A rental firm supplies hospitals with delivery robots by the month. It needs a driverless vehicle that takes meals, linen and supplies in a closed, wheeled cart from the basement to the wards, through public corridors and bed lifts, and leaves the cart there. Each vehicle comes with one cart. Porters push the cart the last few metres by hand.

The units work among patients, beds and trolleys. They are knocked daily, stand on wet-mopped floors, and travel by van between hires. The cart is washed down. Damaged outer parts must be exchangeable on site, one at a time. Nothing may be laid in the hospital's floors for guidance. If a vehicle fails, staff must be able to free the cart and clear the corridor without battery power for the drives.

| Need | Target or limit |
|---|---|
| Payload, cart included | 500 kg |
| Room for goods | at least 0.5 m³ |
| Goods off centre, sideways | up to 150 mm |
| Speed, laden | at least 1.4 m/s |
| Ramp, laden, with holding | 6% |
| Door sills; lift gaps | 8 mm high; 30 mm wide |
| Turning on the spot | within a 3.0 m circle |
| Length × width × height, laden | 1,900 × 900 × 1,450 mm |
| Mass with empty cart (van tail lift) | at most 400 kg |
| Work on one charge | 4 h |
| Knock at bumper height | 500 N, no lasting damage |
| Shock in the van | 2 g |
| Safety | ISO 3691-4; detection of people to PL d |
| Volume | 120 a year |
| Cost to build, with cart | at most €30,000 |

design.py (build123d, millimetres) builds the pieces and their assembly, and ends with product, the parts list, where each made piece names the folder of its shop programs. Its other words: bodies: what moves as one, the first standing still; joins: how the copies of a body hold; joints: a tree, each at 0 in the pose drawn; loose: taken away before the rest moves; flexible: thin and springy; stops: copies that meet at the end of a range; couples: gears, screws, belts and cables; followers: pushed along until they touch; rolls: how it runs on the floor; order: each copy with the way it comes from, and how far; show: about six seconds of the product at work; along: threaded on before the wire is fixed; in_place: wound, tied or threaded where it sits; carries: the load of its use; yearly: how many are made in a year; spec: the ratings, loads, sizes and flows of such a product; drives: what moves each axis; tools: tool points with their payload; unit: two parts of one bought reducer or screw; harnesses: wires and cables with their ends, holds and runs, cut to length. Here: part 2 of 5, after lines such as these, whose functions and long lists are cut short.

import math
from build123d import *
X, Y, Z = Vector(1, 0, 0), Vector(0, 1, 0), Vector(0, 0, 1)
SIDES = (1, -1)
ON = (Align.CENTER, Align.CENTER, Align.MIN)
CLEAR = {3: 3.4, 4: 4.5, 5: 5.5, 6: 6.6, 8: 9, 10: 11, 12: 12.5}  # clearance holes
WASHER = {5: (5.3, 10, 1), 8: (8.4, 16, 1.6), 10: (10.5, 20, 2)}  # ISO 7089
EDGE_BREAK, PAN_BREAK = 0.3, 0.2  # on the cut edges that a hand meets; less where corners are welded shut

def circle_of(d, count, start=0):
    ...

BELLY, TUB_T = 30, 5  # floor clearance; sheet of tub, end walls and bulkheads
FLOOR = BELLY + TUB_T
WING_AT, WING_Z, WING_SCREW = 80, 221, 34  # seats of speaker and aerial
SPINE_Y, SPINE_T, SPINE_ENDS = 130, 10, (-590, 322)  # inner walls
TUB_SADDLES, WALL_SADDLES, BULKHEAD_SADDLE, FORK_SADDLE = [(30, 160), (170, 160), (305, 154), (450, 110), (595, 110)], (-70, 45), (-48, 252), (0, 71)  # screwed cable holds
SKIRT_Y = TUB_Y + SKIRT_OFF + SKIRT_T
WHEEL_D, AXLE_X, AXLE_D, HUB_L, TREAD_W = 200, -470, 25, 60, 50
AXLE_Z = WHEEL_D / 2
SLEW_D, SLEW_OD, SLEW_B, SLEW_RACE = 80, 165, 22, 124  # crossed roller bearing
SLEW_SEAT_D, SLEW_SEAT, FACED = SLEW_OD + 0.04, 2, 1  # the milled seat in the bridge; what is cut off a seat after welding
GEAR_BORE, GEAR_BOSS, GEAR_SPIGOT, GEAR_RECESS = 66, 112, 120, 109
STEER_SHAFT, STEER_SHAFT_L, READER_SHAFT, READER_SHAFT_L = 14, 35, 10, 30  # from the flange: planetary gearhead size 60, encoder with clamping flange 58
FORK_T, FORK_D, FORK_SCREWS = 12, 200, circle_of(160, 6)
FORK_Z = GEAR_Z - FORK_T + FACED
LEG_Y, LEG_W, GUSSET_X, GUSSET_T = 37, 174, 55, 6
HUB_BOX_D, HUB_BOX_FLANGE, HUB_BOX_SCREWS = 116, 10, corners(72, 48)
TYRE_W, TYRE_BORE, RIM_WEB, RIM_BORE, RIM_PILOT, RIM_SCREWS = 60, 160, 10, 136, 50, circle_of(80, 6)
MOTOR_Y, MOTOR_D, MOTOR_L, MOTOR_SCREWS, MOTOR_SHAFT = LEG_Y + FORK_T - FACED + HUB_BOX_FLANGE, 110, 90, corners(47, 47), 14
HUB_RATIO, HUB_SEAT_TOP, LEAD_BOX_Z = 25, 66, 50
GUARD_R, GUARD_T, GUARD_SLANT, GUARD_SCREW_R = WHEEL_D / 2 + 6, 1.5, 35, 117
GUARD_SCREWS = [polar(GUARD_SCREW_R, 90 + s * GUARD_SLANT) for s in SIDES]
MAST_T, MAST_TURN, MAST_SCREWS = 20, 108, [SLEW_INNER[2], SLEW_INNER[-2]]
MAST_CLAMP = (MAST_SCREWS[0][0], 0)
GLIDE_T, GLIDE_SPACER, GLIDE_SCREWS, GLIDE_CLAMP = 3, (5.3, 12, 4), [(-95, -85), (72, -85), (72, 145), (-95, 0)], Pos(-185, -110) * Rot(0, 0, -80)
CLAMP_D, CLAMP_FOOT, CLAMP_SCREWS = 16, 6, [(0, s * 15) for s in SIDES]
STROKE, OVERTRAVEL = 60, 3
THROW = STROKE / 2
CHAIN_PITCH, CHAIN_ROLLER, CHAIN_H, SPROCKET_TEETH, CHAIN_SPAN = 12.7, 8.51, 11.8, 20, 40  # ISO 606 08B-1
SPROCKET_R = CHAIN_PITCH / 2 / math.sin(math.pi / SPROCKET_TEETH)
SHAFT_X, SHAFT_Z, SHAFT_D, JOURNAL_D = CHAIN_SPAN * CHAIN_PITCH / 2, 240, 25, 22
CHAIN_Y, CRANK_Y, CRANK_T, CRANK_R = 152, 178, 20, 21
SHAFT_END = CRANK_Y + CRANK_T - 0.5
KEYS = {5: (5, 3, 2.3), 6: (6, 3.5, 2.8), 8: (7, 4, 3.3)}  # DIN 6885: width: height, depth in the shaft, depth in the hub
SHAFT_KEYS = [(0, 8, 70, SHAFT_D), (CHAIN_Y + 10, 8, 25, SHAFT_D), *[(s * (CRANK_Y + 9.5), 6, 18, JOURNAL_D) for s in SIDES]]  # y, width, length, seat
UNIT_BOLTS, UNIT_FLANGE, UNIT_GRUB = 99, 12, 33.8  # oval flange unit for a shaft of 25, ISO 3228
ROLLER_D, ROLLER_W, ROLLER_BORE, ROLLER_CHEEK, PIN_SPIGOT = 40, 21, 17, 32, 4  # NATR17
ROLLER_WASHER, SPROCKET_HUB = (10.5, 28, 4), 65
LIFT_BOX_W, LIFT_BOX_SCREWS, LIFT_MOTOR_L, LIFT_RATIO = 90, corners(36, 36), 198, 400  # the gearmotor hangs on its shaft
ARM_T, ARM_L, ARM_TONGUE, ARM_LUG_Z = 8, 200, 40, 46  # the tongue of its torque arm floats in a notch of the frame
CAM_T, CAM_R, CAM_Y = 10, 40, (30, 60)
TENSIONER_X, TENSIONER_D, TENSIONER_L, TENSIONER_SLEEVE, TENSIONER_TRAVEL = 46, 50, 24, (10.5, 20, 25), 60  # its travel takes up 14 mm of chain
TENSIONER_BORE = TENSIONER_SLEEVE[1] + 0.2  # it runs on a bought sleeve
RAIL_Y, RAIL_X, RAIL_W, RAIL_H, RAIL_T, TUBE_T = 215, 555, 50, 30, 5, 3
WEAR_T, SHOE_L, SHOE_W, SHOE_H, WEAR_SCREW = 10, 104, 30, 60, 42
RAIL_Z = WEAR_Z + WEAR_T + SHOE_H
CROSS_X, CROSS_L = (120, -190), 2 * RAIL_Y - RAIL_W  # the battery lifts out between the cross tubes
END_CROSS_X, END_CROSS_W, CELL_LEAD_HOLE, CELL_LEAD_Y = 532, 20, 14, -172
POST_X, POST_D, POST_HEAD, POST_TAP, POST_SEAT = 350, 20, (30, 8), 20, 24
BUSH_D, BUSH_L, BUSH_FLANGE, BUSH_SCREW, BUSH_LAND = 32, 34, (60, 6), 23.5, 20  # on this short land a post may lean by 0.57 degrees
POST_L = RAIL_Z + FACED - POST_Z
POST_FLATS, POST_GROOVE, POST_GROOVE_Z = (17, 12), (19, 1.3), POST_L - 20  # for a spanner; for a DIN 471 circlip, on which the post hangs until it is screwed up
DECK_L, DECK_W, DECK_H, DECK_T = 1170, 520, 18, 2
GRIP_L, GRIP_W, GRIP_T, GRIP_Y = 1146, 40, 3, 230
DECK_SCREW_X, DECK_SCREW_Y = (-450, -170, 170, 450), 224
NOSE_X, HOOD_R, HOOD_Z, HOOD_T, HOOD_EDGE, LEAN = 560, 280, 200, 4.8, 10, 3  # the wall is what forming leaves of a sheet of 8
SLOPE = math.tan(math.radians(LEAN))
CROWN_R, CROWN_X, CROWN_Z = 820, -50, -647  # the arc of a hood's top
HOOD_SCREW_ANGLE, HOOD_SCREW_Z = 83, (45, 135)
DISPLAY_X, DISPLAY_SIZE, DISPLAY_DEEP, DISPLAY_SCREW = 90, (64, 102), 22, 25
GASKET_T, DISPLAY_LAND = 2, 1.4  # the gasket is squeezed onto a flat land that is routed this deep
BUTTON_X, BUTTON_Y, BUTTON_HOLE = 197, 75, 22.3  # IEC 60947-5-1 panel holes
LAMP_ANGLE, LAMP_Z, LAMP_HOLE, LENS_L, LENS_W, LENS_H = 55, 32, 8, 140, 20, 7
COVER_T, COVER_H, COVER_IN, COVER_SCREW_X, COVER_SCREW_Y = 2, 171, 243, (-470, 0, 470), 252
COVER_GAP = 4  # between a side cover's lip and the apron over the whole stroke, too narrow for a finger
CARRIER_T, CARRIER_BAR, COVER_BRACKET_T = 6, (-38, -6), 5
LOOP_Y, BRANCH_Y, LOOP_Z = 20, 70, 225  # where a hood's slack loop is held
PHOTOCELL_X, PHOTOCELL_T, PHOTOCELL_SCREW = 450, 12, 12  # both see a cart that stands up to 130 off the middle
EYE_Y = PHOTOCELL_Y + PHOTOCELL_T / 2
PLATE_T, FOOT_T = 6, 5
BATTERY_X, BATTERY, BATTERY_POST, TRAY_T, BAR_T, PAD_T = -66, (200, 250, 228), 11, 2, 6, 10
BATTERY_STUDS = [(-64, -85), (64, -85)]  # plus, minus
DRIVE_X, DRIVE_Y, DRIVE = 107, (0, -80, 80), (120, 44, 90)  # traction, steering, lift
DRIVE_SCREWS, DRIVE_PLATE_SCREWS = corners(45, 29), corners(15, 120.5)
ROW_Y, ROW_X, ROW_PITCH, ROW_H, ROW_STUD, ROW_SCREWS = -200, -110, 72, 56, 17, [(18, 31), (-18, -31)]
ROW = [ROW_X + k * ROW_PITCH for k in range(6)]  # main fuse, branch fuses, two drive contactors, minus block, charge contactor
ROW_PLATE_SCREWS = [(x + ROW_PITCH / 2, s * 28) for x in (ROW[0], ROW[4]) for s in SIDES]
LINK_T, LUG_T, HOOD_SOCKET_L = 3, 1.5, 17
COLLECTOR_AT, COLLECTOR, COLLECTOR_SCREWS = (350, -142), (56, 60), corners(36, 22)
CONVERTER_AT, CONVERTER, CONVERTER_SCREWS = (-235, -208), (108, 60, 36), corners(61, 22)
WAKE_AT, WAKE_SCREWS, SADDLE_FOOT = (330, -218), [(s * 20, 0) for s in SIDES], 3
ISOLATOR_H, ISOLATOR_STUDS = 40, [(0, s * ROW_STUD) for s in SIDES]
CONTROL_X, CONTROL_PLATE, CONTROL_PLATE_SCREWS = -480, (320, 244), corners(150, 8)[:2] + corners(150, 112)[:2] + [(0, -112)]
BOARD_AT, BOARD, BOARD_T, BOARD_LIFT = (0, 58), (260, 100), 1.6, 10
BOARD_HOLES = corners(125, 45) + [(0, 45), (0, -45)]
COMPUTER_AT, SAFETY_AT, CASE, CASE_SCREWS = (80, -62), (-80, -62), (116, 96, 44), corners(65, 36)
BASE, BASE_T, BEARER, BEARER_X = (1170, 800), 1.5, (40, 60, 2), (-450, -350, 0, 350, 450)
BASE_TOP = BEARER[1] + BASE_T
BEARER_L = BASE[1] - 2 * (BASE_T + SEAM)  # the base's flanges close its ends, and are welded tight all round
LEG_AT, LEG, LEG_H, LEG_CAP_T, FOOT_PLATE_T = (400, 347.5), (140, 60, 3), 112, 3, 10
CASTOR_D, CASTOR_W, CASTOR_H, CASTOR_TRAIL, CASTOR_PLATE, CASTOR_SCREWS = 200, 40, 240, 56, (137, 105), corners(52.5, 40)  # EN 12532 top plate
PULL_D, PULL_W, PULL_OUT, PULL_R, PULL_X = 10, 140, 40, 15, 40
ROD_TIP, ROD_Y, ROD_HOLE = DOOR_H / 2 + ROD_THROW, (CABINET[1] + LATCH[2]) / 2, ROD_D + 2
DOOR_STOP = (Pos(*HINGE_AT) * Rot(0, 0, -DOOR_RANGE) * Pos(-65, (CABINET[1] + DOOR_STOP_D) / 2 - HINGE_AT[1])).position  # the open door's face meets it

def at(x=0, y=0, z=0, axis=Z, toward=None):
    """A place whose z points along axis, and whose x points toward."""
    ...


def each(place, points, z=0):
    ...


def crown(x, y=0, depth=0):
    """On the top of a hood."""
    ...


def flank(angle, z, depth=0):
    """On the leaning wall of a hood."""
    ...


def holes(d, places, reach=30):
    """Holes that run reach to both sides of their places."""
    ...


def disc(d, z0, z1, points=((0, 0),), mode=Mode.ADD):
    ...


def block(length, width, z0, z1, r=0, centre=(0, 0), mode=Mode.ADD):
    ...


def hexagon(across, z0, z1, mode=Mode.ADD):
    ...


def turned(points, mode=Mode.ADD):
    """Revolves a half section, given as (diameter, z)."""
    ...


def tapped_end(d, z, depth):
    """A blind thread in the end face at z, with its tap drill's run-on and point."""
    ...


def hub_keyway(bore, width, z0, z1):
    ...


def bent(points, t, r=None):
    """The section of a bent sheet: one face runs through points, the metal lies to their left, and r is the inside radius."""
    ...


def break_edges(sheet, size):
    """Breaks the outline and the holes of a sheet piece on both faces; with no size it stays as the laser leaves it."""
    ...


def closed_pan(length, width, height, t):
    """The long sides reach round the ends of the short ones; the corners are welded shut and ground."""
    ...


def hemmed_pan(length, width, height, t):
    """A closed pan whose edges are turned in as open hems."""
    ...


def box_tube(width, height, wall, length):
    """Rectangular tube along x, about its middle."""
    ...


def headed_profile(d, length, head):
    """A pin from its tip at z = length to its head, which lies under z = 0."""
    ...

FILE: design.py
def make_steering_encoder_shaft():
    with BuildPart() as shaft:
        disc(READER_SHAFT - 0.02, -20, READER_SHAFT_L)
        chamfer(shaft.edges().sort_by(Axis.Z)[-1], 0.5)
        block(2, 10, READER_SHAFT_L - 18, READER_SHAFT_L, centre=(READER_SHAFT / 2, 0), mode=Mode.SUBTRACT)  # flat for the set screw
    return shaft.part


def make_fork_top(spare=0):  # spare: what is left on for the mill
    with BuildPart() as top:
        disc(FORK_D, 0, FORK_T - FACED + spare)
        holes(GEAR_SPIGOT - 2 * spare, [(0, 0)])
        holes(CLEAR[8], FORK_SCREWS)
        holes(4, [FORK_SADDLE])
    return top.part


def make_fork_leg(spare=0):  # about the axle; y is up
    top = FORK_Z - AXLE_Z
    with BuildPart() as leg:
        with BuildSketch() as plan:
            Polygon((-LEG_W / 2, BELLY - AXLE_Z), (LEG_W / 2, BELLY - AXLE_Z), (LEG_W / 2, top), (-LEG_W / 2, top), align=None)
            fillet(plan.vertices().group_by(Axis.Y)[0], 16)
            with Locations((0, top)):  # the wires' way
                RectangleRounded(56, 56, 12, mode=Mode.SUBTRACT)
        extrude(amount=FORK_T)
        block(LEG_W, 200, -FACED, FACED - spare, centre=(0, HUB_SEAT_TOP - 100), mode=Mode.SUBTRACT)  # the gearbox's seat
        holes(HUB_BOX_D - 2 * spare, [(0, 0)])
        holes(8, HUB_BOX_SCREWS)
        holes(5, GUARD_SCREWS)
    return leg.part


def make_fork_gusset():
    with BuildPart() as gusset:
        with BuildSketch():
            Polygon((0, 0), (0, -48), (6, -48), (30, -6), (30, 0), align=None)
        extrude(amount=GUSSET_T)
    return gusset.part


def make_mudguard():  # about the axle; two tabs lie on the fork's leg
    crest, shoulder = [GUARD_R * math.tan(math.radians(a / 2)) for a in (GUARD_SLANT, 90 - GUARD_SLANT)]
    half, edge = [(crest, GUARD_R), (GUARD_R, shoulder), (GUARD_R, FLOOR + 7 - AXLE_Z)], TYRE_W / 2 + 2
    with BuildPart() as guard:
        extrude(Plane.XZ * bent([(-x, z) for x, z in half[::-1]] + half, GUARD_T), amount=edge, both=True)
        for s in SIDES:
            extrude(Plane.YZ.rotated((0, s * GUARD_SLANT, 0)) * bent([(edge - 2, GUARD_R), (LEG_Y, GUARD_R), (LEG_Y, GUARD_SCREW_R + 7)], GUARD_T), amount=12, both=True)
        holes(CLEAR[5], [at(x, LEG_Y, z, Y) for x, z in GUARD_SCREWS], 3)
    return guard.part


def make_wire_mast():  # lies across the bearing's inner ring; the wires rise behind it, and leave along x
    with BuildPart() as mast:
        block(18, 112, 0, MAST_T, 5, MAST_CLAMP)
        holes(CLEAR[5], MAST_SCREWS)
        holes(4, each(Pos(*MAST_CLAMP), CLAMP_SCREWS))
    return mast.part


def make_glide_plate():  # carries the loop of the motor's wires over the lift's cams and chain
    with BuildPart() as plate:
        with BuildSketch() as plan:
            Polygon((-246, -126), (-140, -126), (-114, -100), (88, -100), (88, 175), (-196, 175), (-246, 125), align=None)
            fillet(plan.vertices(), 10)
        extrude(amount=GLIDE_T)
        holes(SLEW_RACE + 4, [(0, 0)])
        holes(CLEAR[5], GLIDE_SCREWS)
        holes(4, each(GLIDE_CLAMP, CLAMP_SCREWS))
    return plate.part


def make_cable_clamp():  # the wires run along x
    with BuildPart() as clamp:
        with BuildSketch(Plane.YZ):
            Rectangle(40, CLAMP_FOOT, align=(Align.CENTER, Align.MIN))
            SlotCenterToCenter(CLAMP_D, CLAMP_D + 6, rotation=90)
            SlotCenterToCenter(CLAMP_D, CLAMP_D, rotation=90, mode=Mode.SUBTRACT)
            Rectangle(40, 40, align=(Align.CENTER, Align.MAX), mode=Mode.SUBTRACT)
        extrude(amount=6, both=True)
        holes(CLEAR[4], CLAMP_SCREWS)
    return clamp.part


# Hub gearbox and wheel lie along z, with the wheel's middle on z = 0.
WEB_Z = RIM_WEB - TYRE_W / 2


def make_hub_gearbox_case():
    with BuildPart() as case:
        disc(HUB_BOX_D - 0.04, WEB_Z + 16, MOTOR_Y)
        block(164, 124, MOTOR_Y - HUB_BOX_FLANGE, MOTOR_Y, 10)
        disc(90.06, WEB_Z, 30, mode=Mode.SUBTRACT)
        disc(30.06, 30, MOTOR_Y, mode=Mode.SUBTRACT)
        holes(80, [(0, 0, MOTOR_Y)], 4)
        holes(CLEAR[8], each(Pos(0, 0, MOTOR_Y), HUB_BOX_SCREWS))
        holes(6, each(Pos(0, 0, MOTOR_Y), MOTOR_SCREWS), HUB_BOX_FLANGE)
    return case.part


def make_hub_gearbox_output():
    with BuildPart() as output:
        turned([(0, WEB_Z - 8), (RIM_PILOT - 2, WEB_Z - 8), (RIM_PILOT - 0.04, WEB_Z - 7), (RIM_PILOT - 0.04, WEB_Z), (100, WEB_Z), (100, WEB_Z + 15), (90, WEB_Z + 15), (90, 30), (0, 30)])
        holes(8, each(Pos(0, 0, WEB_Z), RIM_SCREWS), 13)
    return output.part


def make_hub_gearbox_sun():  # input coupling, driven by the two flats of the motor's shaft
    with BuildPart() as sun:
        disc(30, 30.5, MOTOR_Y - 5)
        extrude(Plane.XY.offset(34) * flatted_shaft(0.02), amount=30, mode=Mode.SUBTRACT)
    return sun.part


def flatted_shaft(play=0):
    with BuildSketch(mode=Mode.PRIVATE) as section:
        Circle((MOTOR_SHAFT + play) / 2)
        Rectangle(MOTOR_SHAFT - 2 + play, 2 * MOTOR_SHAFT, mode=Mode.INTERSECT)
    return section.sketch


RIM_OUTSIDE = [(TYRE_BORE - 1.5, TYRE_W / 2), (TYRE_BORE - 0.04, TYRE_W / 2 - 0.7), (TYRE_BORE - 0.04, -TYRE_W / 2)]  # the tread is cast on, over a film of primer
RIM_INSIDE = [(RIM_BORE + 2, TYRE_W / 2), (RIM_BORE, TYRE_W / 2 - 1), (RIM_BORE, WEB_Z), (RIM_PILOT + 1, WEB_Z), (RIM_PILOT, WEB_Z - 0.5), (RIM_PILOT, -TYRE_W / 2)]


def make_wheel_rim():
    with BuildPart() as rim:
        turned(RIM_OUTSIDE + RIM_INSIDE[::-1])
        holes(CLEAR[8], each(Pos(0, 0, WEB_Z), RIM_SCREWS))
    return rim.part


def make_drive_tyre():
    with BuildPart() as tyre:
        Cylinder(WHEEL_D / 2, TYRE_W)
        fillet(tyre.edges().filter_by(GeomType.CIRCLE), 6)
        Cylinder(TYRE_BORE / 2, TYRE_W, mode=Mode.SUBTRACT)
    return tyre.part


def make_traction_motor_stator():  # its flange is on z = 0; the rear shield holds the encoder, and unlike the case is of iron, for the brake
    with BuildPart() as stator:
        block(116, 116, 0, 8, 12)
        disc(MOTOR_D, 8, MOTOR_L)
        disc(79.96, -3, 0)
        block(40, 16, LEAD_BOX_Z - 16, LEAD_BOX_Z + 16, 3, (0, -MOTOR_D / 2))  # lead box
        disc(62, 12, MOTOR_L - 20, mode=Mode.SUBTRACT)
        holes(MOTOR_SHAFT + 3.06, [(0, 0)], MOTOR_L)
        holes(CLEAR[6], MOTOR_SCREWS, 8)
        holes(5, each(Pos(0, 0, MOTOR_L), BRAKE_SCREWS), 11)
    return stator.part


def make_traction_motor_rotor():
    with BuildPart() as rotor:
        extrude(Plane.XY.offset(-23) * flatted_shaft(), amount=18)
        disc(MOTOR_SHAFT + 3, -5, MOTOR_L)
        disc(MOTOR_SHAFT - 0.02, MOTOR_L, MOTOR_L + SPRING_BRAKE_HL + 2)
        disc(61, 14, MOTOR_L - 22)
        with BuildSketch(Plane(BRAKE_KEY)):
            SlotOverall(16, 5)
        extrude(amount=5, mode=Mode.SUBTRACT)
    return rotor.part


# The traction brake is drawn closed; under current its plate lifts off the disc by the air gap
SPRING_BRAKE_OD = 103  # coil body's diameter
SPRING_BRAKE_L = 42.8  # length from the mounting face
SPRING_BRAKE_PCD = 90  # circle of the three mounting screws
SPRING_BRAKE_HOLE = 5.3  # hole for a mounting screw
SPRING_BRAKE_SLEEVE = 9  # diameter of the spacer sleeves round the screws
SPRING_BRAKE_FLANGE = 0  # thickness of the steel flange on z = 0; 0 if the disc rubs on the machine's own face
SPRING_BRAKE_DISC = 7  # friction disc's thickness
SPRING_BRAKE_PLATE = 6  # armature plate's thickness
SPRING_BRAKE_GAP = 0.2  # air gap when braked
SPRING_BRAKE_BORE = 14  # hub's bore, H7
SPRING_BRAKE_KEY = 5  # keyway's width
SPRING_BRAKE_KH = 2.3  # keyway's depth in the hub
SPRING_BRAKE_HUB = 30  # hub's outer diameter
SPRING_BRAKE_HL = 20  # hub's length
SPRING_BRAKE_WIRE = 1.6  # lead's outer diameter
BRAKE_SCREWS = circle_of(SPRING_BRAKE_PCD, 3, 90)
BRAKE_KEY = at(0, MOTOR_SHAFT / 2 - KEYS[5][1], MOTOR_L + SPRING_BRAKE_HL / 2, Y, Z)


def spring_brake_helper(d, low, high):
    """Upright round bars where the three screws pass."""
    with BuildPart() as bars:
        with Locations(*[(SPRING_BRAKE_PCD / 2 * math.cos(math.radians(a)), SPRING_BRAKE_PCD / 2 * math.sin(math.radians(a)), (low + high) / 2) for a in (90, 210, 330)]):
            Cylinder(d / 2, high - low)
    return bars.part


def make_spring_brake_body():
    low = SPRING_BRAKE_FLANGE + SPRING_BRAKE_DISC + SPRING_BRAKE_PLATE + SPRING_BRAKE_GAP
    with BuildPart() as body:
        with Locations((0, 0, (low + SPRING_BRAKE_L) / 2)):
            Cylinder(SPRING_BRAKE_OD / 2, SPRING_BRAKE_L - low)
        chamfer(body.edges().group_by(Axis.Z)[-1], 0.01 * SPRING_BRAKE_OD)
        with Locations((0, 0, SPRING_BRAKE_L)):
            Cylinder(SPRING_BRAKE_PCD * 0.36, 1.6, mode=Mode.SUBTRACT)  # shallow recess on the back
        add(spring_brake_helper(SPRING_BRAKE_SLEEVE, 0, low + 1))
        if SPRING_BRAKE_FLANGE:
            with Locations((0, 0, SPRING_BRAKE_FLANGE / 2)):
                Cylinder(SPRING_BRAKE_OD / 2, SPRING_BRAKE_FLANGE)
        with Locations((0, 0, SPRING_BRAKE_L / 2)):
            Cylinder(SPRING_BRAKE_HUB / 2 + 0.5, SPRING_BRAKE_L, mode=Mode.SUBTRACT)
        add(spring_brake_helper(SPRING_BRAKE_HOLE, 0, SPRING_BRAKE_L), mode=Mode.SUBTRACT)
        with Locations((0, -SPRING_BRAKE_OD / 2, low + 0.3 * (SPRING_BRAKE_L - low))):
            Box(2 * SPRING_BRAKE_WIRE + 1, 6, SPRING_BRAKE_WIRE + 1, mode=Mode.SUBTRACT)  # where the leads come out
    return body.part


def make_spring_brake_plate():
    low = SPRING_BRAKE_FLANGE + SPRING_BRAKE_DISC
    with BuildPart() as plate:
        with Locations((0, 0, low + SPRING_BRAKE_PLATE / 2)):
            Cylinder(SPRING_BRAKE_OD / 2 - 0.5, SPRING_BRAKE_PLATE)
            Cylinder(SPRING_BRAKE_HUB / 2 + 0.5, SPRING_BRAKE_PLATE, mode=Mode.SUBTRACT)
        add(spring_brake_helper(SPRING_BRAKE_SLEEVE + 0.4, low, low + SPRING_BRAKE_PLATE), mode=Mode.SUBTRACT)  # it slides on the sleeves
    return plate.part


def make_spring_brake_rotor():
    with BuildPart() as rotor:
        with Locations((0, 0, SPRING_BRAKE_FLANGE + SPRING_BRAKE_DISC / 2)):
            Cylinder((SPRING_BRAKE_PCD - SPRING_BRAKE_SLEEVE) / 2 - 1, SPRING_BRAKE_DISC)
        with Locations((0, 0, SPRING_BRAKE_FLANGE + SPRING_BRAKE_HL / 2)):
            Cylinder(SPRING_BRAKE_HUB / 2, SPRING_BRAKE_HL)
            Cylinder(SPRING_BRAKE_BORE / 2, SPRING_BRAKE_HL, mode=Mode.SUBTRACT)
            Box(SPRING_BRAKE_KEY, SPRING_BRAKE_BORE / 2 + SPRING_BRAKE_KH, SPRING_BRAKE_HL, align=(Align.CENTER, Align.MIN, Align.CENTER), mode=Mode.SUBTRACT)
    return rotor.part


def make_spring_brake_leads():
    low = SPRING_BRAKE_FLANGE + SPRING_BRAKE_DISC + SPRING_BRAKE_PLATE + SPRING_BRAKE_GAP
    with BuildPart() as leads:
        with Locations(*[Location((x, -SPRING_BRAKE_OD / 2 - 6, low + 0.3 * (SPRING_BRAKE_L - low)), (90, 0, 0)) for x in (-0.55 * SPRING_BRAKE_WIRE, 0.55 * SPRING_BRAKE_WIRE)]):
            Cylinder(SPRING_BRAKE_WIRE / 2, 17.5)
    return leads.part


# ---------------------------------------------------------------- Lift
SHAFT_PROFILE = [(JOURNAL_D - 1.02, SHAFT_END), (JOURNAL_D - 0.02, SHAFT_END - 0.5), (JOURNAL_D - 0.02, CRANK_Y), (SHAFT_D - 1.02, CRANK_Y), (SHAFT_D - 0.02, CRANK_Y - 0.5)]


def key_seat(z, width, seat):
    return at(seat / 2 - KEYS[width][1], 0, z, X, Z)


def make_lift_shaft():  # along z; all keyways face +x
    with BuildPart() as shaft:
        turned([(0, SHAFT_END), *SHAFT_PROFILE, *[(d, -z) for d, z in SHAFT_PROFILE[::-1]], (0, -SHAFT_END)])
        for z, width, length, seat in SHAFT_KEYS:
            with BuildSketch(Plane(key_seat(z, width, seat))):
                SlotOverall(length, width)
            extrude(amount=width, mode=Mode.SUBTRACT)
    return shaft.part


def make_crank():  # the throw points to -x, away from the keyway
    with BuildPart() as crank:
        with BuildSketch():
            with Locations((-THROW / 2, 0)):
                SlotCenterToCenter(THROW, 2 * CRANK_R)
        extrude(amount=CRANK_T)
        holes(JOURNAL_D, [(0, 0)])
        hub_keyway(JOURNAL_D, 6, 0, CRANK_T)
        holes(10, [(-THROW, 0)])
        holes(ROLLER_BORE, [(-THROW, 0, CRANK_T)], PIN_SPIGOT + 0.5)
        holes(6, [at(CRANK_R, 0, CRANK_T / 2, X)], 10)
    return crank.part


ROLLER_FROM = RAIL_Y - ROLLER_W / 2 - CRANK_Y - CRANK_T  # from the crank's face
PIN_END = ROLLER_FROM + ROLLER_W - 0.5  # short of the roller's cheek, so that the screw clamps the inner ring
PIN_SEAT = [(ROLLER_BORE - 1.02, PIN_END), (ROLLER_BORE - 0.02, PIN_END - 0.5), (ROLLER_BORE - 0.02, ROLLER_FROM), (ROLLER_CHEEK, ROLLER_FROM)]
PIN_FOOT = [(ROLLER_BORE - 1.04, -PIN_SPIGOT), (ROLLER_BORE - 0.04, 0.5 - PIN_SPIGOT), (ROLLER_BORE - 0.04, 0), (ROLLER_CHEEK, 0)]


def make_crank_pin():
    with BuildPart() as pin:
        turned([(10.5, PIN_END), *PIN_SEAT, *PIN_FOOT[::-1], (10.5, -PIN_SPIGOT)])
    return pin.part


def make_track_roller_inner_ring():  # with its cheeks and needles
    with BuildPart() as ring:
        disc(24, 0, ROLLER_W)
        disc(ROLLER_CHEEK, 0, 2)
        disc(ROLLER_CHEEK, ROLLER_W - 2, ROLLER_W)
        holes(ROLLER_BORE, [(0, 0)])
    return ring.part


def make_track_roller():
    with BuildPart() as roller:
        disc(ROLLER_D, 0.5, ROLLER_W - 0.5)
        chamfer(roller.edges().filter_by(GeomType.CIRCLE), 1)
        holes(24.04, [(0, 0)])
        holes(ROLLER_CHEEK + 0.4, [(0, 0, 0), (0, 0, ROLLER_W)], 2.1)
    return roller.part


def make_flange_bearing():  # with its insert's outer ring
    with BuildPart() as housing:
        with BuildSketch():
            Circle(35)
            with GridLocations(UNIT_BOLTS, 0, 2, 1):
                Circle(12.5)
            Polygon((55.1, 11.1), (15.8, 31.1), (-15.8, 31.1), (-55.1, 11.1), (-55.1, -11.1), (-15.8, -31.1), (15.8, -31.1), (55.1, -11.1), align=None)
        extrude(amount=UNIT_FLANGE)
        turned([(0, UNIT_FLANGE), (66, UNIT_FLANGE), (64, 30), (48, 30), (48, 27), (0, 27)])
        holes(33.76, [(0, 0)])
        holes(52, [(0, 0)], 11)
        holes(11.5, [(s * UNIT_BOLTS / 2, 0) for s in SIDES])
    return housing.part


def make_flange_bearing_inner_ring():
    with BuildPart() as ring:
        disc(33.7, 4.7, 38.8)
        holes(SHAFT_D, [(0, 0)], 40)
        holes(6, [at(0, SHAFT_D / 2 + 2, UNIT_GRUB, Y)], 4)
    return ring.part


def make_sprocket():  # its teeth are centred on z = 0
    with BuildPart() as sprocket:
        with BuildSketch():
            Circle(SPROCKET_R + 2.7)
            with PolarLocations(SPROCKET_R, SPROCKET_TEETH):
                Circle(CHAIN_ROLLER / 2 + 0.05, mode=Mode.SUBTRACT)
                Polygon((-1.6, -3.95), (4, -6.3), (4, 6.3), (-1.6, 3.95), align=None, mode=Mode.SUBTRACT)
        extrude(amount=3.6, both=True)
        disc(SPROCKET_HUB, 3.6, 24.4)
        holes(SHAFT_D, [(0, 0)])
        hub_keyway(SHAFT_D, 8, -4, 25)
        holes(6, [at(SPROCKET_HUB / 2, 0, 14, X)], 18)
    return sprocket.part


def make_chain():  # the link plates are drawn as two bands
    straight = [(k * CHAIN_PITCH - SHAFT_X, SPROCKET_R) for k in range(1, CHAIN_SPAN + 1)]
    wrap = [(SHAFT_X + u, v) for u, v in circle_of(2 * SPROCKET_R, SPROCKET_TEETH, -90)[:SPROCKET_TEETH // 2]]
    with BuildPart() as chain:
        with BuildSketch(Plane.XY.offset(3.9), Plane.XY.offset(-7.2)):
            SlotCenterToCenter(2 * SHAFT_X, 2 * SPROCKET_R + CHAIN_H)
            SlotCenterToCenter(2 * SHAFT_X, 2 * SPROCKET_R - CHAIN_H, mode=Mode.SUBTRACT)
        extrude(amount=3.3)
        disc(CHAIN_ROLLER, -3.9, 3.9, [(s * u, s * v) for u, v in straight + wrap for s in SIDES])
    return chain.part


def make_chain_tensioner():  # a roller that is pushed up its slot against the slack run, and clamped there by its sleeve
    with BuildPart() as roller:
        disc(TENSIONER_D, 0, TENSIONER_L)
        chamfer(roller.edges().sort_by(Axis.Z)[-1], 1)
        holes(TENSIONER_BORE, [(0, 0)])
    return roller.part


def make_lift_gearmotor():  # about its hollow shaft, which lies along y; motor and brake lie along -z
    with BuildPart() as motor:
        with BuildSketch(Plane.XZ):
            RectangleRounded(104, 104, 16)
        extrude(amount=LIFT_BOX_W / 2, both=True)
        turned([(0, -52), (82, -52), (82, -96), (88, -96), (88, -166), (78, -166), (78, 4 - LIFT_MOTOR_L), (72, -LIFT_MOTOR_L), (0, -LIFT_MOTOR_L)])
        block(12, 46, -186, -180, 4, (0, -57))  # the brake's release lever, which springs back; it is drawn fast
        holes(45.06, [at(axis=Y)], 50)
        disc(12.06, -LIFT_MOTOR_L, 0, mode=Mode.SUBTRACT)
        holes(8, each(at(0, -LIFT_BOX_W / 2, 0, -Y), LIFT_BOX_SCREWS), 19)
    return motor.part


def make_lift_motor_shaft():  # its end takes a ball-ended hexagon bit of 6, which passes over the end wall
    with BuildPart() as shaft:
        disc(12, -LIFT_MOTOR_L, -22.7)
        hexagon(6.05, -LIFT_MOTOR_L, 10 - LIFT_MOTOR_L, Mode.SUBTRACT)
    return shaft.part


def make_torque_arm():  # about the lift shaft; y is up
    half = [(50, -30), (ARM_TONGUE / 2, 30 - ARM_L), (ARM_TONGUE / 2, 4 - ARM_L), (ARM_TONGUE / 2 - 3, -ARM_L)]
    with BuildPart() as arm:
        with BuildSketch():
            RectangleRounded(100, 100, 14)
            Polygon(*[(-x, y) for x, y in half], *half[::-1], align=None)
        extrude(amount=ARM_T)
        holes(50, [(0, 0)])
        holes(CLEAR[8], LIFT_BOX_SCREWS)
    return arm.part


def make_lift_hollow_shaft():
    with BuildPart() as shaft:
        disc(45, -47, 58)
        holes(SHAFT_D, [(0, 0)], 60)
        hub_keyway(SHAFT_D, 8, -47, 58)
        holes(6, [at(0, 20, 52, Y)], 10)
    return shaft.part


def make_switch_cam():
    with BuildPart() as cam:
        with BuildSketch():
            Circle(CRANK_R)
            with Locations((CAM_R / 2, 0)):
                RectangleRounded(CAM_R, 16, 4)
        extrude(amount=CAM_T / 2, both=True)
        holes(SHAFT_D + 0.2, [(0, 0)])
        holes(6, [at(-CRANK_R, 0, 0, X)], 12)
    return cam.part


def make_wear_plate():
    with BuildPart() as plate:
        block(SHOE_L, SHOE_W - 4, 0, WEAR_T, 3)
        with Locations(*each(at(axis=-Z), [(s * WEAR_SCREW, 0) for s in SIDES])):
            CounterSinkHole(CLEAR[5] / 2, 5.7, counter_sink_angle=90)
    return plate.part


def make_lift_shoe():
    with BuildPart() as shoe:
        box_tube(SHOE_W, SHOE_H, RAIL_T, SHOE_L)
        holes(5, [(s * WEAR_SCREW, 0, -SHOE_H / 2) for s in SIDES], 7)
    return shoe.part


def make_lift_rail():
    with BuildPart() as rail:
        box_tube(RAIL_W, RAIL_H, RAIL_T, 2 * RAIL_X)
        holes(10, [(s * POST_X, 0, -RAIL_H / 2) for s in SIDES], 7)  # wide, so that the posts line up in their bushes
        holes(POST_SEAT, [(s * POST_X, 0, -RAIL_H / 2) for s in SIDES], FACED)  # spot-faced after welding
        holes(3, [at(s * PHOTOCELL_SCREW - PHOTOCELL_X, -RAIL_W / 2, 0, Y) for s in SIDES], 7)
        holes(18, [(s * POST_X, 0, RAIL_H / 2) for s in SIDES], 7)  # for the post screws and their key
        holes(5, [(x, DECK_SCREW_Y - RAIL_Y, RAIL_H / 2) for x in DECK_SCREW_X], 7)
    return rail.part


def make_cross_tube():
    with BuildPart() as tube:
        box_tube(RAIL_H, RAIL_H, TUBE_T, CROSS_L)
    return tube.part


def make_end_cross_tube():
    with BuildPart() as tube:
        box_tube(END_CROSS_W, RAIL_H, TUBE_T, CROSS_L)
        holes(CELL_LEAD_HOLE, [at(CELL_LEAD_Y, axis=Y)])
    return tube.part


POST_PROFILE = headed_profile(POST_D - 0.2, POST_L, POST_HEAD)


def make_guide_post():
    (across, long), (floor, wide) = POST_FLATS, POST_GROOVE
    with BuildPart() as post:
        turned([(0, POST_L), *POST_PROFILE, (0, -POST_HEAD[1])])
        tapped_end(8, POST_L, POST_TAP)
        turned([(floor, POST_GROOVE_Z), (POST_D, POST_GROOVE_Z), (POST_D, POST_GROOVE_Z + wide), (floor, POST_GROOVE_Z + wide)], Mode.SUBTRACT)
        for s in SIDES:
            block(POST_D, 4, POST_L - long, POST_L, centre=(0, s * (across / 2 + 2)), mode=Mode.SUBTRACT)
    return post.part


def make_circlip():  # DIN 471, 20 x 1.2
    r = POST_GROOVE[0] / 2
    with BuildPart() as ring:
        with BuildSketch():
            with Locations((0, 0.5)):
                Circle(r + 2.1)
            with Locations((0, -r)):
                RectangleRounded(11.6, 7, 1.5)  # lugs
            Circle(r, mode=Mode.SUBTRACT)
            Rectangle(3.6, 2 * r, align=(Align.CENTER, Align.MAX), mode=Mode.SUBTRACT)
        extrude(amount=1.2)
        holes(2, [(s * 3.8, -10.9) for s in SIDES])
    return ring.part


BUSH_PROFILE = headed_profile(BUSH_D - 0.1, BUSH_L, BUSH_FLANGE)
BUSH_BORE = [(POST_D + 2, BUSH_L), (POST_D + 1, BUSH_L - 0.5), (POST_D + 1, BUSH_LAND - BUSH_FLANGE[1] + 2), (POST_D, BUSH_LAND - BUSH_FLANGE[1]), (POST_D, -BUSH_FLANGE[1])]


def make_guide_bush():
    with BuildPart() as bush:
        turned(BUSH_PROFILE + BUSH_BORE[::-1])
        holes(CLEAR[5], [(s * BUSH_SCREW, 0) for s in SIDES])
    return bush.part


# ---------------------------------------------------------------- Upper body
def make_deck(edge=PAN_BREAK):  # lies face down: z = 0 is its top
    with BuildPart() as deck:
        closed_pan(DECK_L, DECK_W, DECK_H, DECK_T)
        holes(CLEAR[5] + 0.5, [(x, s * DECK_SCREW_Y) for x in DECK_SCREW_X for s in SIDES], 3)
        holes(8, [(s * PHOTOCELL_X, -s * EYE_Y) for s in SIDES], 3)
        break_edges(deck, edge)
    return deck.part


def make_deck_window():
    with BuildPart() as window:
        disc(20, 0, 1)
    return window.part


def make_grip_strip():
    with BuildPart() as strip:
        block(GRIP_L, GRIP_W, 0, GRIP_T, 14)
        holes(12, [(x, DECK_SCREW_Y - GRIP_Y) for x in DECK_SCREW_X])  # the deck's screws lie sunk in these
    return strip.part


def hood_body(inset=0, back=0, foot=0):
    """The solid shape of a hood, inset from its skin; it reaches back behind the nose's centre, and foot below the lower edge."""
    r = HOOD_R - inset / math.cos(math.radians(LEAN))
    with BuildPart(mode=Mode.PRIVATE) as body:
        with Locations(Pos(0, 0, -foot) * Rot(0, 0, 180)):
            Cone(r + foot * SLOPE, r - 200 * SLOPE, 200 + foot, align=ON)
        with Locations(at(CROWN_X, 0, CROWN_Z, Y)):
            Cylinder(CROWN_R - inset, 3 * HOOD_R, mode=Mode.INTERSECT)
        fillet(body.faces().filter_by(GeomType.CYLINDER)[0].edges(), HOOD_EDGE - inset)
        split(bisect_by=Plane.YZ.offset(-back))
    return body.part


HOOD_SCREWS = [flank(s * HOOD_SCREW_ANGLE, z) for s in SIDES for z in HOOD_SCREW_Z]
LAMPS = [flank(s * LAMP_ANGLE, LAMP_Z) for s in SIDES]


def hood_shell():
    add(hood_body())
    add(hood_body(HOOD_T, 1, 1), mode=Mode.SUBTRACT)
    holes(6, HOOD_SCREWS, 6)
    holes(LAMP_HOLE, LAMPS, 6)
    holes(BUTTON_HOLE, [crown(BUTTON_X), crown(BUTTON_X, -BUTTON_Y)], 6)


def make_rear_hood():
    with BuildPart() as hood:
        hood_shell()
    return hood.part


def make_front_hood():
    with BuildPart() as hood:
        hood_shell()
        holes(BUTTON_HOLE, [crown(BUTTON_X, BUTTON_Y)], 6)
        with BuildSketch(Plane(crown(DISPLAY_X))):
            RectangleRounded(DISPLAY_SIZE[0] + 1, DISPLAY_SIZE[1] + 1, 4)
        extrude(amount=8, both=True, mode=Mode.SUBTRACT)
        with BuildSketch(Plane(crown(DISPLAY_X))):
            RectangleRounded(DISPLAY_SIZE[0] + 11, DISPLAY_SIZE[1] + 11, 4)
        extrude(amount=DISPLAY_LAND, both=True, mode=Mode.SUBTRACT)
    return hood.part


def make_hood_carrier():  # in the hood's coordinates
    top, (rear, front) = RAIL_Z - HOOD_Z, CARRIER_BAR
    r = HOOD_R - HOOD_T - 0.43  # the flat legs meet the round wall with their edges
    half = [(front, 170), (46, 215), (50, 246), (rear, 246)]
    with BuildPart() as carrier:
        with BuildSketch(Plane.XY.offset(top - CARRIER_T)):
            Polygon(*half, *[(x, -y) for x, y in half[::-1]], align=None)
            with Locations(*[(front - 7, y) for y in (LOOP_Y, BRANCH_Y, -BRANCH_Y)]):  # for cable ties
                SlotOverall(14, 6, rotation=90, mode=Mode.SUBTRACT)
        extrude(amount=CARRIER_T)
        for s in SIDES:
            extrude(Plane.XZ.rotated((0, 0, s * HOOD_SCREW_ANGLE)) * bent([(r - 32 * SLOPE, 32), (r - top * SLOPE, top), (235, top)], CARRIER_T), amount=15, both=True)
        holes(5, HOOD_SCREWS, 14)
    return carrier.part

def make_side_cover(edge=EDGE_BREAK):  # heights count from its lower edge; the upstand under the deck keeps spills out of the tub
    section = [(SKIRT_Y + COVER_GAP, 0), (HOOD_R, 0), (HOOD_R - COVER_H * SLOPE, COVER_H), (COVER_IN, COVER_H), (COVER_IN, COVER_H + 9)]
    with BuildPart() as cover:
        extrude(Plane.YZ * bent(section, COVER_T, 3), amount=NOSE_X - 1, both=True)
        holes(CLEAR[5], [(x, COVER_SCREW_Y, COVER_H) for x in COVER_SCREW_X], 5)
        break_edges(cover, edge)
    return cover.part


def make_cover_bracket():  # its leg backs the side cover, and stays above the apron
    foot, top, y = STROKE + 15, COVER_H - COVER_T, HOOD_R - COVER_T - 0.3
    with BuildPart() as bracket:
        extrude(Plane.YZ * bent([(y - foot * SLOPE, foot), (y - top * SLOPE, top), (RAIL_Y + RAIL_W / 2, top)], COVER_BRACKET_T), amount=20, both=True)
        holes(5, [(0, COVER_SCREW_Y, top)], 7)
    return bracket.part


def make_signal_lens():  # in the hood's coordinates, on its +x
    r = HOOD_R - LAMP_Z * SLOPE
    with BuildPart() as lens:
        with BuildSketch(Plane.XZ.rotated((0, 0, -30))):
            with BuildLine():
                low, high = [(r - k * SLOPE, LAMP_Z + k) for k in (-LENS_W / 2 - 1.5, LENS_W / 2 + 1.5)]
                ThreePointArc(low, (r + LENS_H, LAMP_Z), high)
                Line(high, low)
            make_face()
        revolve(axis=Axis.Z, revolution_arc=60)
        with BuildSketch(Plane(at(0, 0, LAMP_Z, X))):
            SlotOverall(LENS_L, LENS_W)
        extrude(amount=2 * HOOD_R, mode=Mode.INTERSECT)
    return lens.part


def make_signal_lamp():  # bonded in from behind; z = 0 is the hood's skin
    with BuildPart() as lamp:
        disc(LAMP_HOLE - 0.1, -HOOD_T - 0.1, -0.5)
        disc(14, -15, -HOOD_T - 0.1)
    return lamp.part


def make_display():
    with BuildPart() as display:
        block(DISPLAY_SIZE[0] + 10, DISPLAY_SIZE[1] + 10, 0, 3, 4)
        block(*DISPLAY_SIZE, -DISPLAY_DEEP, 0, 4)
        block(DISPLAY_SIZE[0] - 24, DISPLAY_SIZE[1] - 12, 2, 3, centre=(-9, 0), mode=Mode.SUBTRACT)
        with Locations((23, 0, 3)):
            with GridLocations(0, 19, 1, 5):
                Box(11, 14, 1)  # membrane keys
        holes(4, [(0, s * DISPLAY_SCREW, -DISPLAY_DEEP) for s in SIDES], 8)
    return display.part


def make_display_gasket():
    with BuildPart() as gasket:
        block(DISPLAY_SIZE[0] + 10, DISPLAY_SIZE[1] + 10, -GASKET_T, 0, 4)
        block(*DISPLAY_SIZE, -GASKET_T, 0, 4, mode=Mode.SUBTRACT)
    return gasket.part


def make_display_glass():
    with BuildPart() as glass:
        block(DISPLAY_SIZE[0] - 24, DISPLAY_SIZE[1] - 12, 2, 2.8, centre=(-9, 0))
    return glass.part


def make_display_clamp():  # its legs press on the inside of the hood
    y, top = DISPLAY_SIZE[1] / 2 + 7, DISPLAY_DEEP - HOOD_T - 0.05
    with BuildPart() as clamp:
        extrude(Plane.YZ * bent([(-y, top), (-y, -2), (y, -2), (y, top)], 2), amount=9, both=True)
        holes(CLEAR[4], [(0, s * DISPLAY_SCREW) for s in SIDES], 3)
    return clamp.part


BUTTON_BODY = [(22, 0), (22, -16), (20, -16), (20, -36), (0, -36)]  # M22 x 1.5 neck and contact housing


def make_stop_button():
    with BuildPart() as button:
        turned([(0, 35), (22, 34.5), (35, 32), (40, 28), (40, 20), (24, 17), (24, 11), (29.5, 10), (29.5, 0), *BUTTON_BODY])
    return button.part


def make_start_button():
    with BuildPart() as button:
        turned([(0, 12), (22, 11.5), (23, 10), (28, 10), (29.5, 8), (29.5, 0), *BUTTON_BODY])
    return button.part


def make_key_switch():
    with BuildPart() as switch:
        turned([(0, 14), (16, 14), (18, 10), (28, 10), (29.5, 8), (29.5, 0), *BUTTON_BODY])
        with BuildSketch(Plane.XZ):  # the key
            with Locations((0, 16)):
                Rectangle(9, 6)
            with Locations((0, 27)):
                RectangleRounded(22, 20, 7)
            with Locations((0, 32)):
                Circle(2.5, mode=Mode.SUBTRACT)
        extrude(amount=1.2, both=True)
    return switch.part


def make_photocell():  # z = 0 lies on the lift rail; it looks along +y
    with BuildPart() as cell:
        block(34, 26, 0, PHOTOCELL_T, 2, (0, 1))
        holes(CLEAR[3], [(s * PHOTOCELL_SCREW, 0) for s in SIDES])
    return cell.part


# ---------------------------------------------------------------- Electrics
def make_battery():
    with BuildPart() as battery:
        Box(*BATTERY, align=ON)
        fillet(battery.edges(), 4)
        disc(20, BATTERY[2], BATTERY[2] + BATTERY_POST, BATTERY_STUDS)
        disc(8, BATTERY[2], BATTERY[2] + BATTERY_POST + 14, BATTERY_STUDS)
    return battery.part


def make_drive_plate():  # spreads the controllers' heat into the tub
    with BuildPart() as plate:
        block(132, 256, 0, PLATE_T, 6)
        holes(CLEAR[5], DRIVE_PLATE_SCREWS)
        holes(5, [(u, y + v) for y in DRIVE_Y for u, v in DRIVE_SCREWS])
    return plate.part


def make_motor_controller():
    with BuildPart() as controller:
        block(DRIVE[0], 70, 0, FOOT_T, 4)
        block(*DRIVE[:2], FOOT_T, DRIVE[2], 3)
        with Locations((0, 0, 14)):
            with GridLocations(10, DRIVE[1], 7, 2):
                Box(5, 8, 64, align=ON, mode=Mode.SUBTRACT)  # cooling ribs
        holes(CLEAR[5], DRIVE_SCREWS, FOOT_T)
    return controller.part


def make_switchgear_plate():
    with BuildPart() as plate:
        block(ROW[-1] - ROW[0] + 64, 78, 0, PLATE_T, 6, ((ROW[0] + ROW[-1]) / 2, 0))
        holes(CLEAR[5], ROW_PLATE_SCREWS)
        holes(5, [(x + u, v) for x in ROW for u, v in ROW_SCREWS])
    return plate.part


ROW_STUDS = [(-ROW_STUD, 0), (ROW_STUD, 0)]


def switchgear_base():
    """The foot and the two M8 studs that all units of the row have."""
    block(52, 74, 0, FOOT_T, 6)
    holes(CLEAR[5], ROW_SCREWS, FOOT_T)
    disc(16, FOOT_T, ROW_H, ROW_STUDS)
    disc(8, ROW_H, ROW_H + 16, ROW_STUDS)


def make_contactor():
    with BuildPart() as contactor:
        switchgear_base()
        disc(54, FOOT_T, ROW_H - 4)
    return contactor.part


def make_isolator():  # z = 0 lies on the inside of the wall, and the spindle passes through
    with BuildPart() as isolator:
        block(2 * WING_SCREW + 12, 58, 0, 4, 5)
        block(54, 58, 4, ISOLATOR_H - 4, 5)
        disc(16, 4, ISOLATOR_H, ISOLATOR_STUDS)
        disc(8, ISOLATOR_H, ISOLATOR_H + 16, ISOLATOR_STUDS)
        disc(12.6, -TUB_T - 1, 0)
        block(8, 8, -TUB_T - 15, 0)
        holes(4, [(0, 0, -TUB_T - 15)], 10)
        holes(CLEAR[4], [(s * WING_SCREW, 0) for s in SIDES])
    return isolator.part


def make_isolator_knob():  # z = 0 is the outside of the wall
    with BuildPart() as knob:
        turned([(0, 1), (48, 1), (48, 5), (44, 8), (0, 8)])
        block(16, 46, 4, 24, 6)
        block(8.05, 8.05, 0, 15, mode=Mode.SUBTRACT)
        holes(CLEAR[4], [(0, 0)])
        holes(9, [(0, 0, 24)], 4)
    return knob.part


def make_wake_fuse():
    with BuildPart() as holder:
        block(52, 16, 0, SADDLE_FOOT, 3)
        block(28, 16, SADDLE_FOOT, 22, 2)
        holes(CLEAR[4], WAKE_SCREWS)
    return holder.part


def make_edge_guard():  # sits on an inner wall, under a battery lead
    with BuildPart() as guard:
        block(40, SPINE_T + 4, -10, 2)
        fillet(guard.edges().filter_by(Axis.X).group_by(Axis.Z)[-1], 2)
        block(40, SPINE_T, -10, 0, mode=Mode.SUBTRACT)
    return guard.part


def make_fuse_holder():
    with BuildPart() as holder:
        switchgear_base()
        block(52, 36, FOOT_T, ROW_H - 4, 4)
        block(14, 18, ROW_H - 4, ROW_H + 6, 2)  # the fuse link
    return holder.part


def make_minus_block():
    with BuildPart() as post:
        switchgear_base()
        block(52, 36, FOOT_T, ROW_H - 4, 10)
    return post.part


def make_busbar():
    span = ROW_PITCH - 2 * ROW_STUD
    with BuildPart() as bar:
        block(span + 18, 20, 0, LINK_T, 4)
        holes(CLEAR[8], [(s * span / 2, 0) for s in SIDES])
    return bar.part


COLLECTOR_STUDS = [(0, s * 16) for s in SIDES]  # minus, plus
CHARGE_SHOE, CHARGE_SHOE_PITCH = (46, 18), 44  # each shoe keeps to its own floor contact when the vehicle stands up to 15 off its track


def make_charge_collector():  # its flange lies under the tub's floor; two sprung shoes hang below
    with BuildPart() as collector:
        block(86, COLLECTOR[1] + 12, -10, -TUB_T, 6)
        block(*COLLECTOR, -10, 30, 4)
        for s in SIDES:
            block(*CHARGE_SHOE, -22, -10, 6, (0, s * CHARGE_SHOE_PITCH / 2))
        disc(8, 30, 44, COLLECTOR_STUDS)
        holes(CLEAR[5], COLLECTOR_SCREWS, 10)
    return collector.part


def make_logic_converter():
    with BuildPart() as converter:
        block(CONVERTER[0] + 28, CONVERTER[1], 0, PLATE_T, 4)
        block(*CONVERTER[:2], PLATE_T, CONVERTER[2], 3)
        with Locations((-14, 0, CONVERTER[2])):
            with GridLocations(9, 0, 8, 1):
                Box(5, CONVERTER[1], 12, mode=Mode.SUBTRACT)  # cooling ribs
        holes(CLEAR[5], CONVERTER_SCREWS, PLATE_T)
    return converter.part


def make_control_plate():
    with BuildPart() as plate:
        block(*CONTROL_PLATE, 0, PLATE_T, 6)
        holes(CLEAR[5], CONTROL_PLATE_SCREWS)
        holes(5, each(Pos(*COMPUTER_AT), CASE_SCREWS) + each(Pos(*SAFETY_AT), CASE_SCREWS))
        holes(3, each(Pos(*BOARD_AT), BOARD_HOLES))
    return plate.part


def flanged_case():
    block(CASE[0] + 28, CASE[1], 0, FOOT_T, 4)
    block(*CASE[:2], FOOT_T, CASE[2], 4)
    holes(CLEAR[5], CASE_SCREWS, FOOT_T)


def make_computer():
    with BuildPart() as computer:
        flanged_case()
        with Locations((0, -24, CASE[2])):
            with GridLocations(9, 0, 11, 1):
                Box(5, 48, 12, mode=Mode.SUBTRACT)  # cooling ribs
    return computer.part


def make_safety_controller():
    with BuildPart() as controller:
        flanged_case()
    return controller.part


def make_interface_board():
    with BuildPart() as board:
        block(*BOARD, 0, BOARD_T)
        holes(3.2, BOARD_HOLES)
    return board.part


def wing_foot():
    block(2 * WING_SCREW + 12, 34, 0, 4, 5)
    disc(12.6, -TUB_T - 1, 0)  # the lead's bush
    holes(CLEAR[4], [(s * WING_SCREW, 0) for s in SIDES])


def make_speaker():
    with BuildPart() as speaker:
        wing_foot()
        block(56, 34, 4, 26, 5)
        block(46, 26, 23, 26, 12, mode=Mode.SUBTRACT)
    return speaker.part


def make_aerial():
    with BuildPart() as aerial:
        wing_foot()
        block(54, 30, 4, 18, 12)
    return aerial.part


def make_service_socket():  # with its cap on
    with BuildPart() as housing:
        wing_foot()
        turned([(0, 4), (18, 4), (18, 8), (22, 8), (22, 19), (20, 20), (0, 20)])
    return housing.part


def make_hood_socket():  # the wires run along x
    with BuildPart() as housing:
        block(HOOD_SOCKET_L, 38, 0, 1.5, 2)
        block(HOOD_SOCKET_L, 34, 1.5, 11)
    return housing.part


def make_tie_mount():  # the wires run along x
    with BuildPart() as mount:
        block(19, 19, 0, 1.5, 2)
        block(10, 8, 1.5, 5)
        block(5.5, 8, 1.5, 3.5, mode=Mode.SUBTRACT)
    return mount.part


def make_tie_saddle():  # the wires run along x
    with BuildPart() as saddle:
        block(16, 22, 0, 9, 3)
        block(5.5, 22, 5.4, 7.4, mode=Mode.SUBTRACT)
        disc(9, SADDLE_FOOT, 9, mode=Mode.SUBTRACT)
        holes(CLEAR[4], [(0, 0)])
    return saddle.part


def make_grommet(hole):  # for a wall from z = 0 to TUB_T; its inner lip is as wide as the outer one, and is drawn squeezed
    with BuildPart() as grommet:
        turned([(hole - 4, -2), (hole, -2), (hole + 1.2, 0), (hole, 0), (hole, TUB_T), (hole + 4, TUB_T), (hole + 4, TUB_T + 2), (hole - 4, TUB_T + 2)])
    return grommet.part


# ---------------------------------------------------------------- Standard parts
def make_cap_screw(d, length):  # ISO 4762
    head, key = {3: (5.5, 2.5), 4: (7, 3), 5: (8.5, 4), 6: (10, 5), 8: (13, 6), 10: (16, 8), 14: (21, 12)}[d]
    with BuildPart() as screw:
        turned([(0, -length), (d - 1, -length), (d, 0.5 - length), (d, 0), (head, 0), (head, 0.9 * d), (head - 0.2 * d, d), (0, d)])
        hexagon(key, 0.45 * d, d, Mode.SUBTRACT)
    return screw.part


def make_button_screw(d, length):  # ISO 7380
    head, high, key = {4: (7.6, 2.2, 2.5), 5: (9.5, 2.75, 3), 6: (10.5, 3.3, 4)}[d]
    with BuildPart() as screw:
        turned([(0, -length), (d - 1, -length), (d, 0.5 - length), (d, 0), (head, 0), (head, 0.15 * high), (0.8 * head, 0.6 * high), (0.5 * head, high), (0, high)])
        hexagon(key, 0.3 * high, high, Mode.SUBTRACT)
    return screw.part


def make_washer_screw(screw, d):  # with a captive washer, ISO 10644
    with BuildPart() as assembled:
        disc(WASHER[d][1], 0, WASHER[d][2])
        with Locations((0, 0, WASHER[d][2])):
            add(screw)
    return assembled.part


def make_countersunk_screw(d, length):  # ISO 10642
    with BuildPart() as screw:
        turned([(0, -length), (d - 1, -length), (d, 0.5 - length), (d, -0.62 * d), (2.24 * d, 0), (0, 0)])
        hexagon(0.6 * d, -0.4 * d, 0, Mode.SUBTRACT)
    return screw.part


def make_set_screw(d, length):  # ISO 4026
    with BuildPart() as screw:
        turned([(0, -length), (d - 1.2, -length), (d, 0.6 - length), (d, 0), (0, 0)])
        hexagon(d / 2, -0.4 * length, 0, Mode.SUBTRACT)
    return screw.part


def make_nut(d, across, high):
    with BuildPart() as nut:
        hexagon(across, 0, high)
        holes(d, [(0, 0)])
    return nut.part


def make_flange_nut():  # DIN 6923 M8
    with BuildPart() as nut:
        disc(17.9, 0, 1.2)
        hexagon(13, 0, 8)
        holes(8, [(0, 0)])
    return nut.part


def make_terminal_cap():
    with BuildPart() as cap:
        turned([(0, 1.2), (18, 1.2), (18, 13), (14, 16.5), (0, 16.5)])
        hexagon(12.96, 0, 8.5, Mode.SUBTRACT)
        holes(9, [(0, 0)], 15)
    return cap.part


def make_ring(bore, d, high):  # washers, sleeves, ring nuts, pole rings, legend discs
    with BuildPart() as ring:
        disc(d, 0, high)
        holes(bore, [(0, 0)])
    return ring.part


def make_dowel(d, length):
    with BuildPart() as pin:
        disc(d, 0, length)
        chamfer(pin.edges().filter_by(GeomType.CIRCLE), 0.8)
    return pin.part


def make_key(width, length):  # DIN 6885 A
    with BuildPart() as key:
        with BuildSketch():
            SlotOverall(length, width)
        extrude(amount=KEYS[width][0])
    return key.part


def make_standoff(d, across, length, stud):
    with BuildPart() as standoff:
        hexagon(across, 0, length)
        disc(d, -stud, 0)
        holes(d, [(0, 0, length)], 2.2 * d)
    return standoff.part


# ---------------------------------------------------------------- Cart
def make_cart_base(edge=PAN_BREAK):  # lies face down
    with BuildPart() as base:
        hemmed_pan(*BASE, BASE_TOP, BASE_T)
        for x in BEARER_X:  # here the hem gives way to a tongue that covers the bearer's end
            block(BEARER[0] + 2 * BASE_T, BASE[1], BASE_TOP - 2.5 * BASE_T, BASE_TOP, centre=(x, 0), mode=Mode.SUBTRACT)
            block(BEARER[0], BASE[1], BASE_TOP - 2.5 * BASE_T, BASE_TOP - BASE_T, centre=(x, 0))
            block(BEARER[0] + 2 * BASE_T, BASE[1] - 2 * BASE_T, 2 * BASE_T, BASE_TOP, centre=(x, 0), mode=Mode.SUBTRACT)
        holes(ROD_HOLE, [(PULL_X, -ROD_Y)], 3)
        holes(10, [at(x, BASE[1] / 2, 40, Y) for x in (105, 558)], 3)
        holes(CLEAR[6], [(s * DOOR_STOP.X, -DOOR_STOP.Y) for s in SIDES], 3)
        break_edges(base, edge)
    return base.part


def make_cart_bearer():
    with BuildPart() as bearer:
        box_tube(*BEARER, BEARER_L)
        holes(4, [(0, 0, -BEARER[1] / 2)], 4)  # vent for welding, underneath
    return bearer.part


def make_cart_leg():
    with BuildPart() as leg:
        box_tube(*LEG, LEG_H)
    return leg.part


def make_castor_plate():
    with BuildPart() as plate:
        block(CASTOR_PLATE[0] + 10, CASTOR_PLATE[1], 0, FOOT_PLATE_T, 8)
        holes(10, CASTOR_SCREWS)
    return plate.part


def castor_cheeks(top, trail):
    """A fork from the height top down to its axle."""
    axle = CASTOR_D / 2 - CASTOR_H
    with BuildSketch(Plane.XZ) as cheek:
        Polygon((-60, top), (trail - 19, axle - 6), (trail + 20, axle), (60, top), align=None)
        with Locations((trail, axle)):
            Circle(20)
    extrude(cheek.sketch, amount=CASTOR_W / 2 + 9, both=True)
    block(300, CASTOR_W + 10.2, -CASTOR_H, top - 4, mode=Mode.SUBTRACT)
    with Locations(at(trail, 0, axle, Y)):
        Cylinder(10, CASTOR_W + 30)


def castor_top():
    block(*CASTOR_PLATE, -4, 0, 10)
    holes(CLEAR[10], CASTOR_SCREWS, 4)


def make_fixed_castor():
    with BuildPart() as castor:
        castor_cheeks(0, 0)
        castor_top()
    return castor.part


def make_swivel_castor():  # top plate and inner race
    with BuildPart() as castor:
        castor_top()
        turned([(0, -4), (60, -4), (60, -12), (76, -12), (76, -18), (0, -18)])
    return castor.part


def make_swivel_castor_fork():  # with its direction lock closed, as it must be for the vehicle to drive under
    with BuildPart() as castor:
        castor_cheeks(-22, CASTOR_TRAIL)
        turned([(0, -19), (77, -19), (77, -11.9), (60.1, -11.9), (60.1, -4.1), (84, -4.1), (96, -12), (96, -22), (0, -22)])
        with Locations(Pos(96, 0, -26) * Rot(0, 4, 0)):
            Box(84, 46, 6)  # brake pedal
    return castor.part
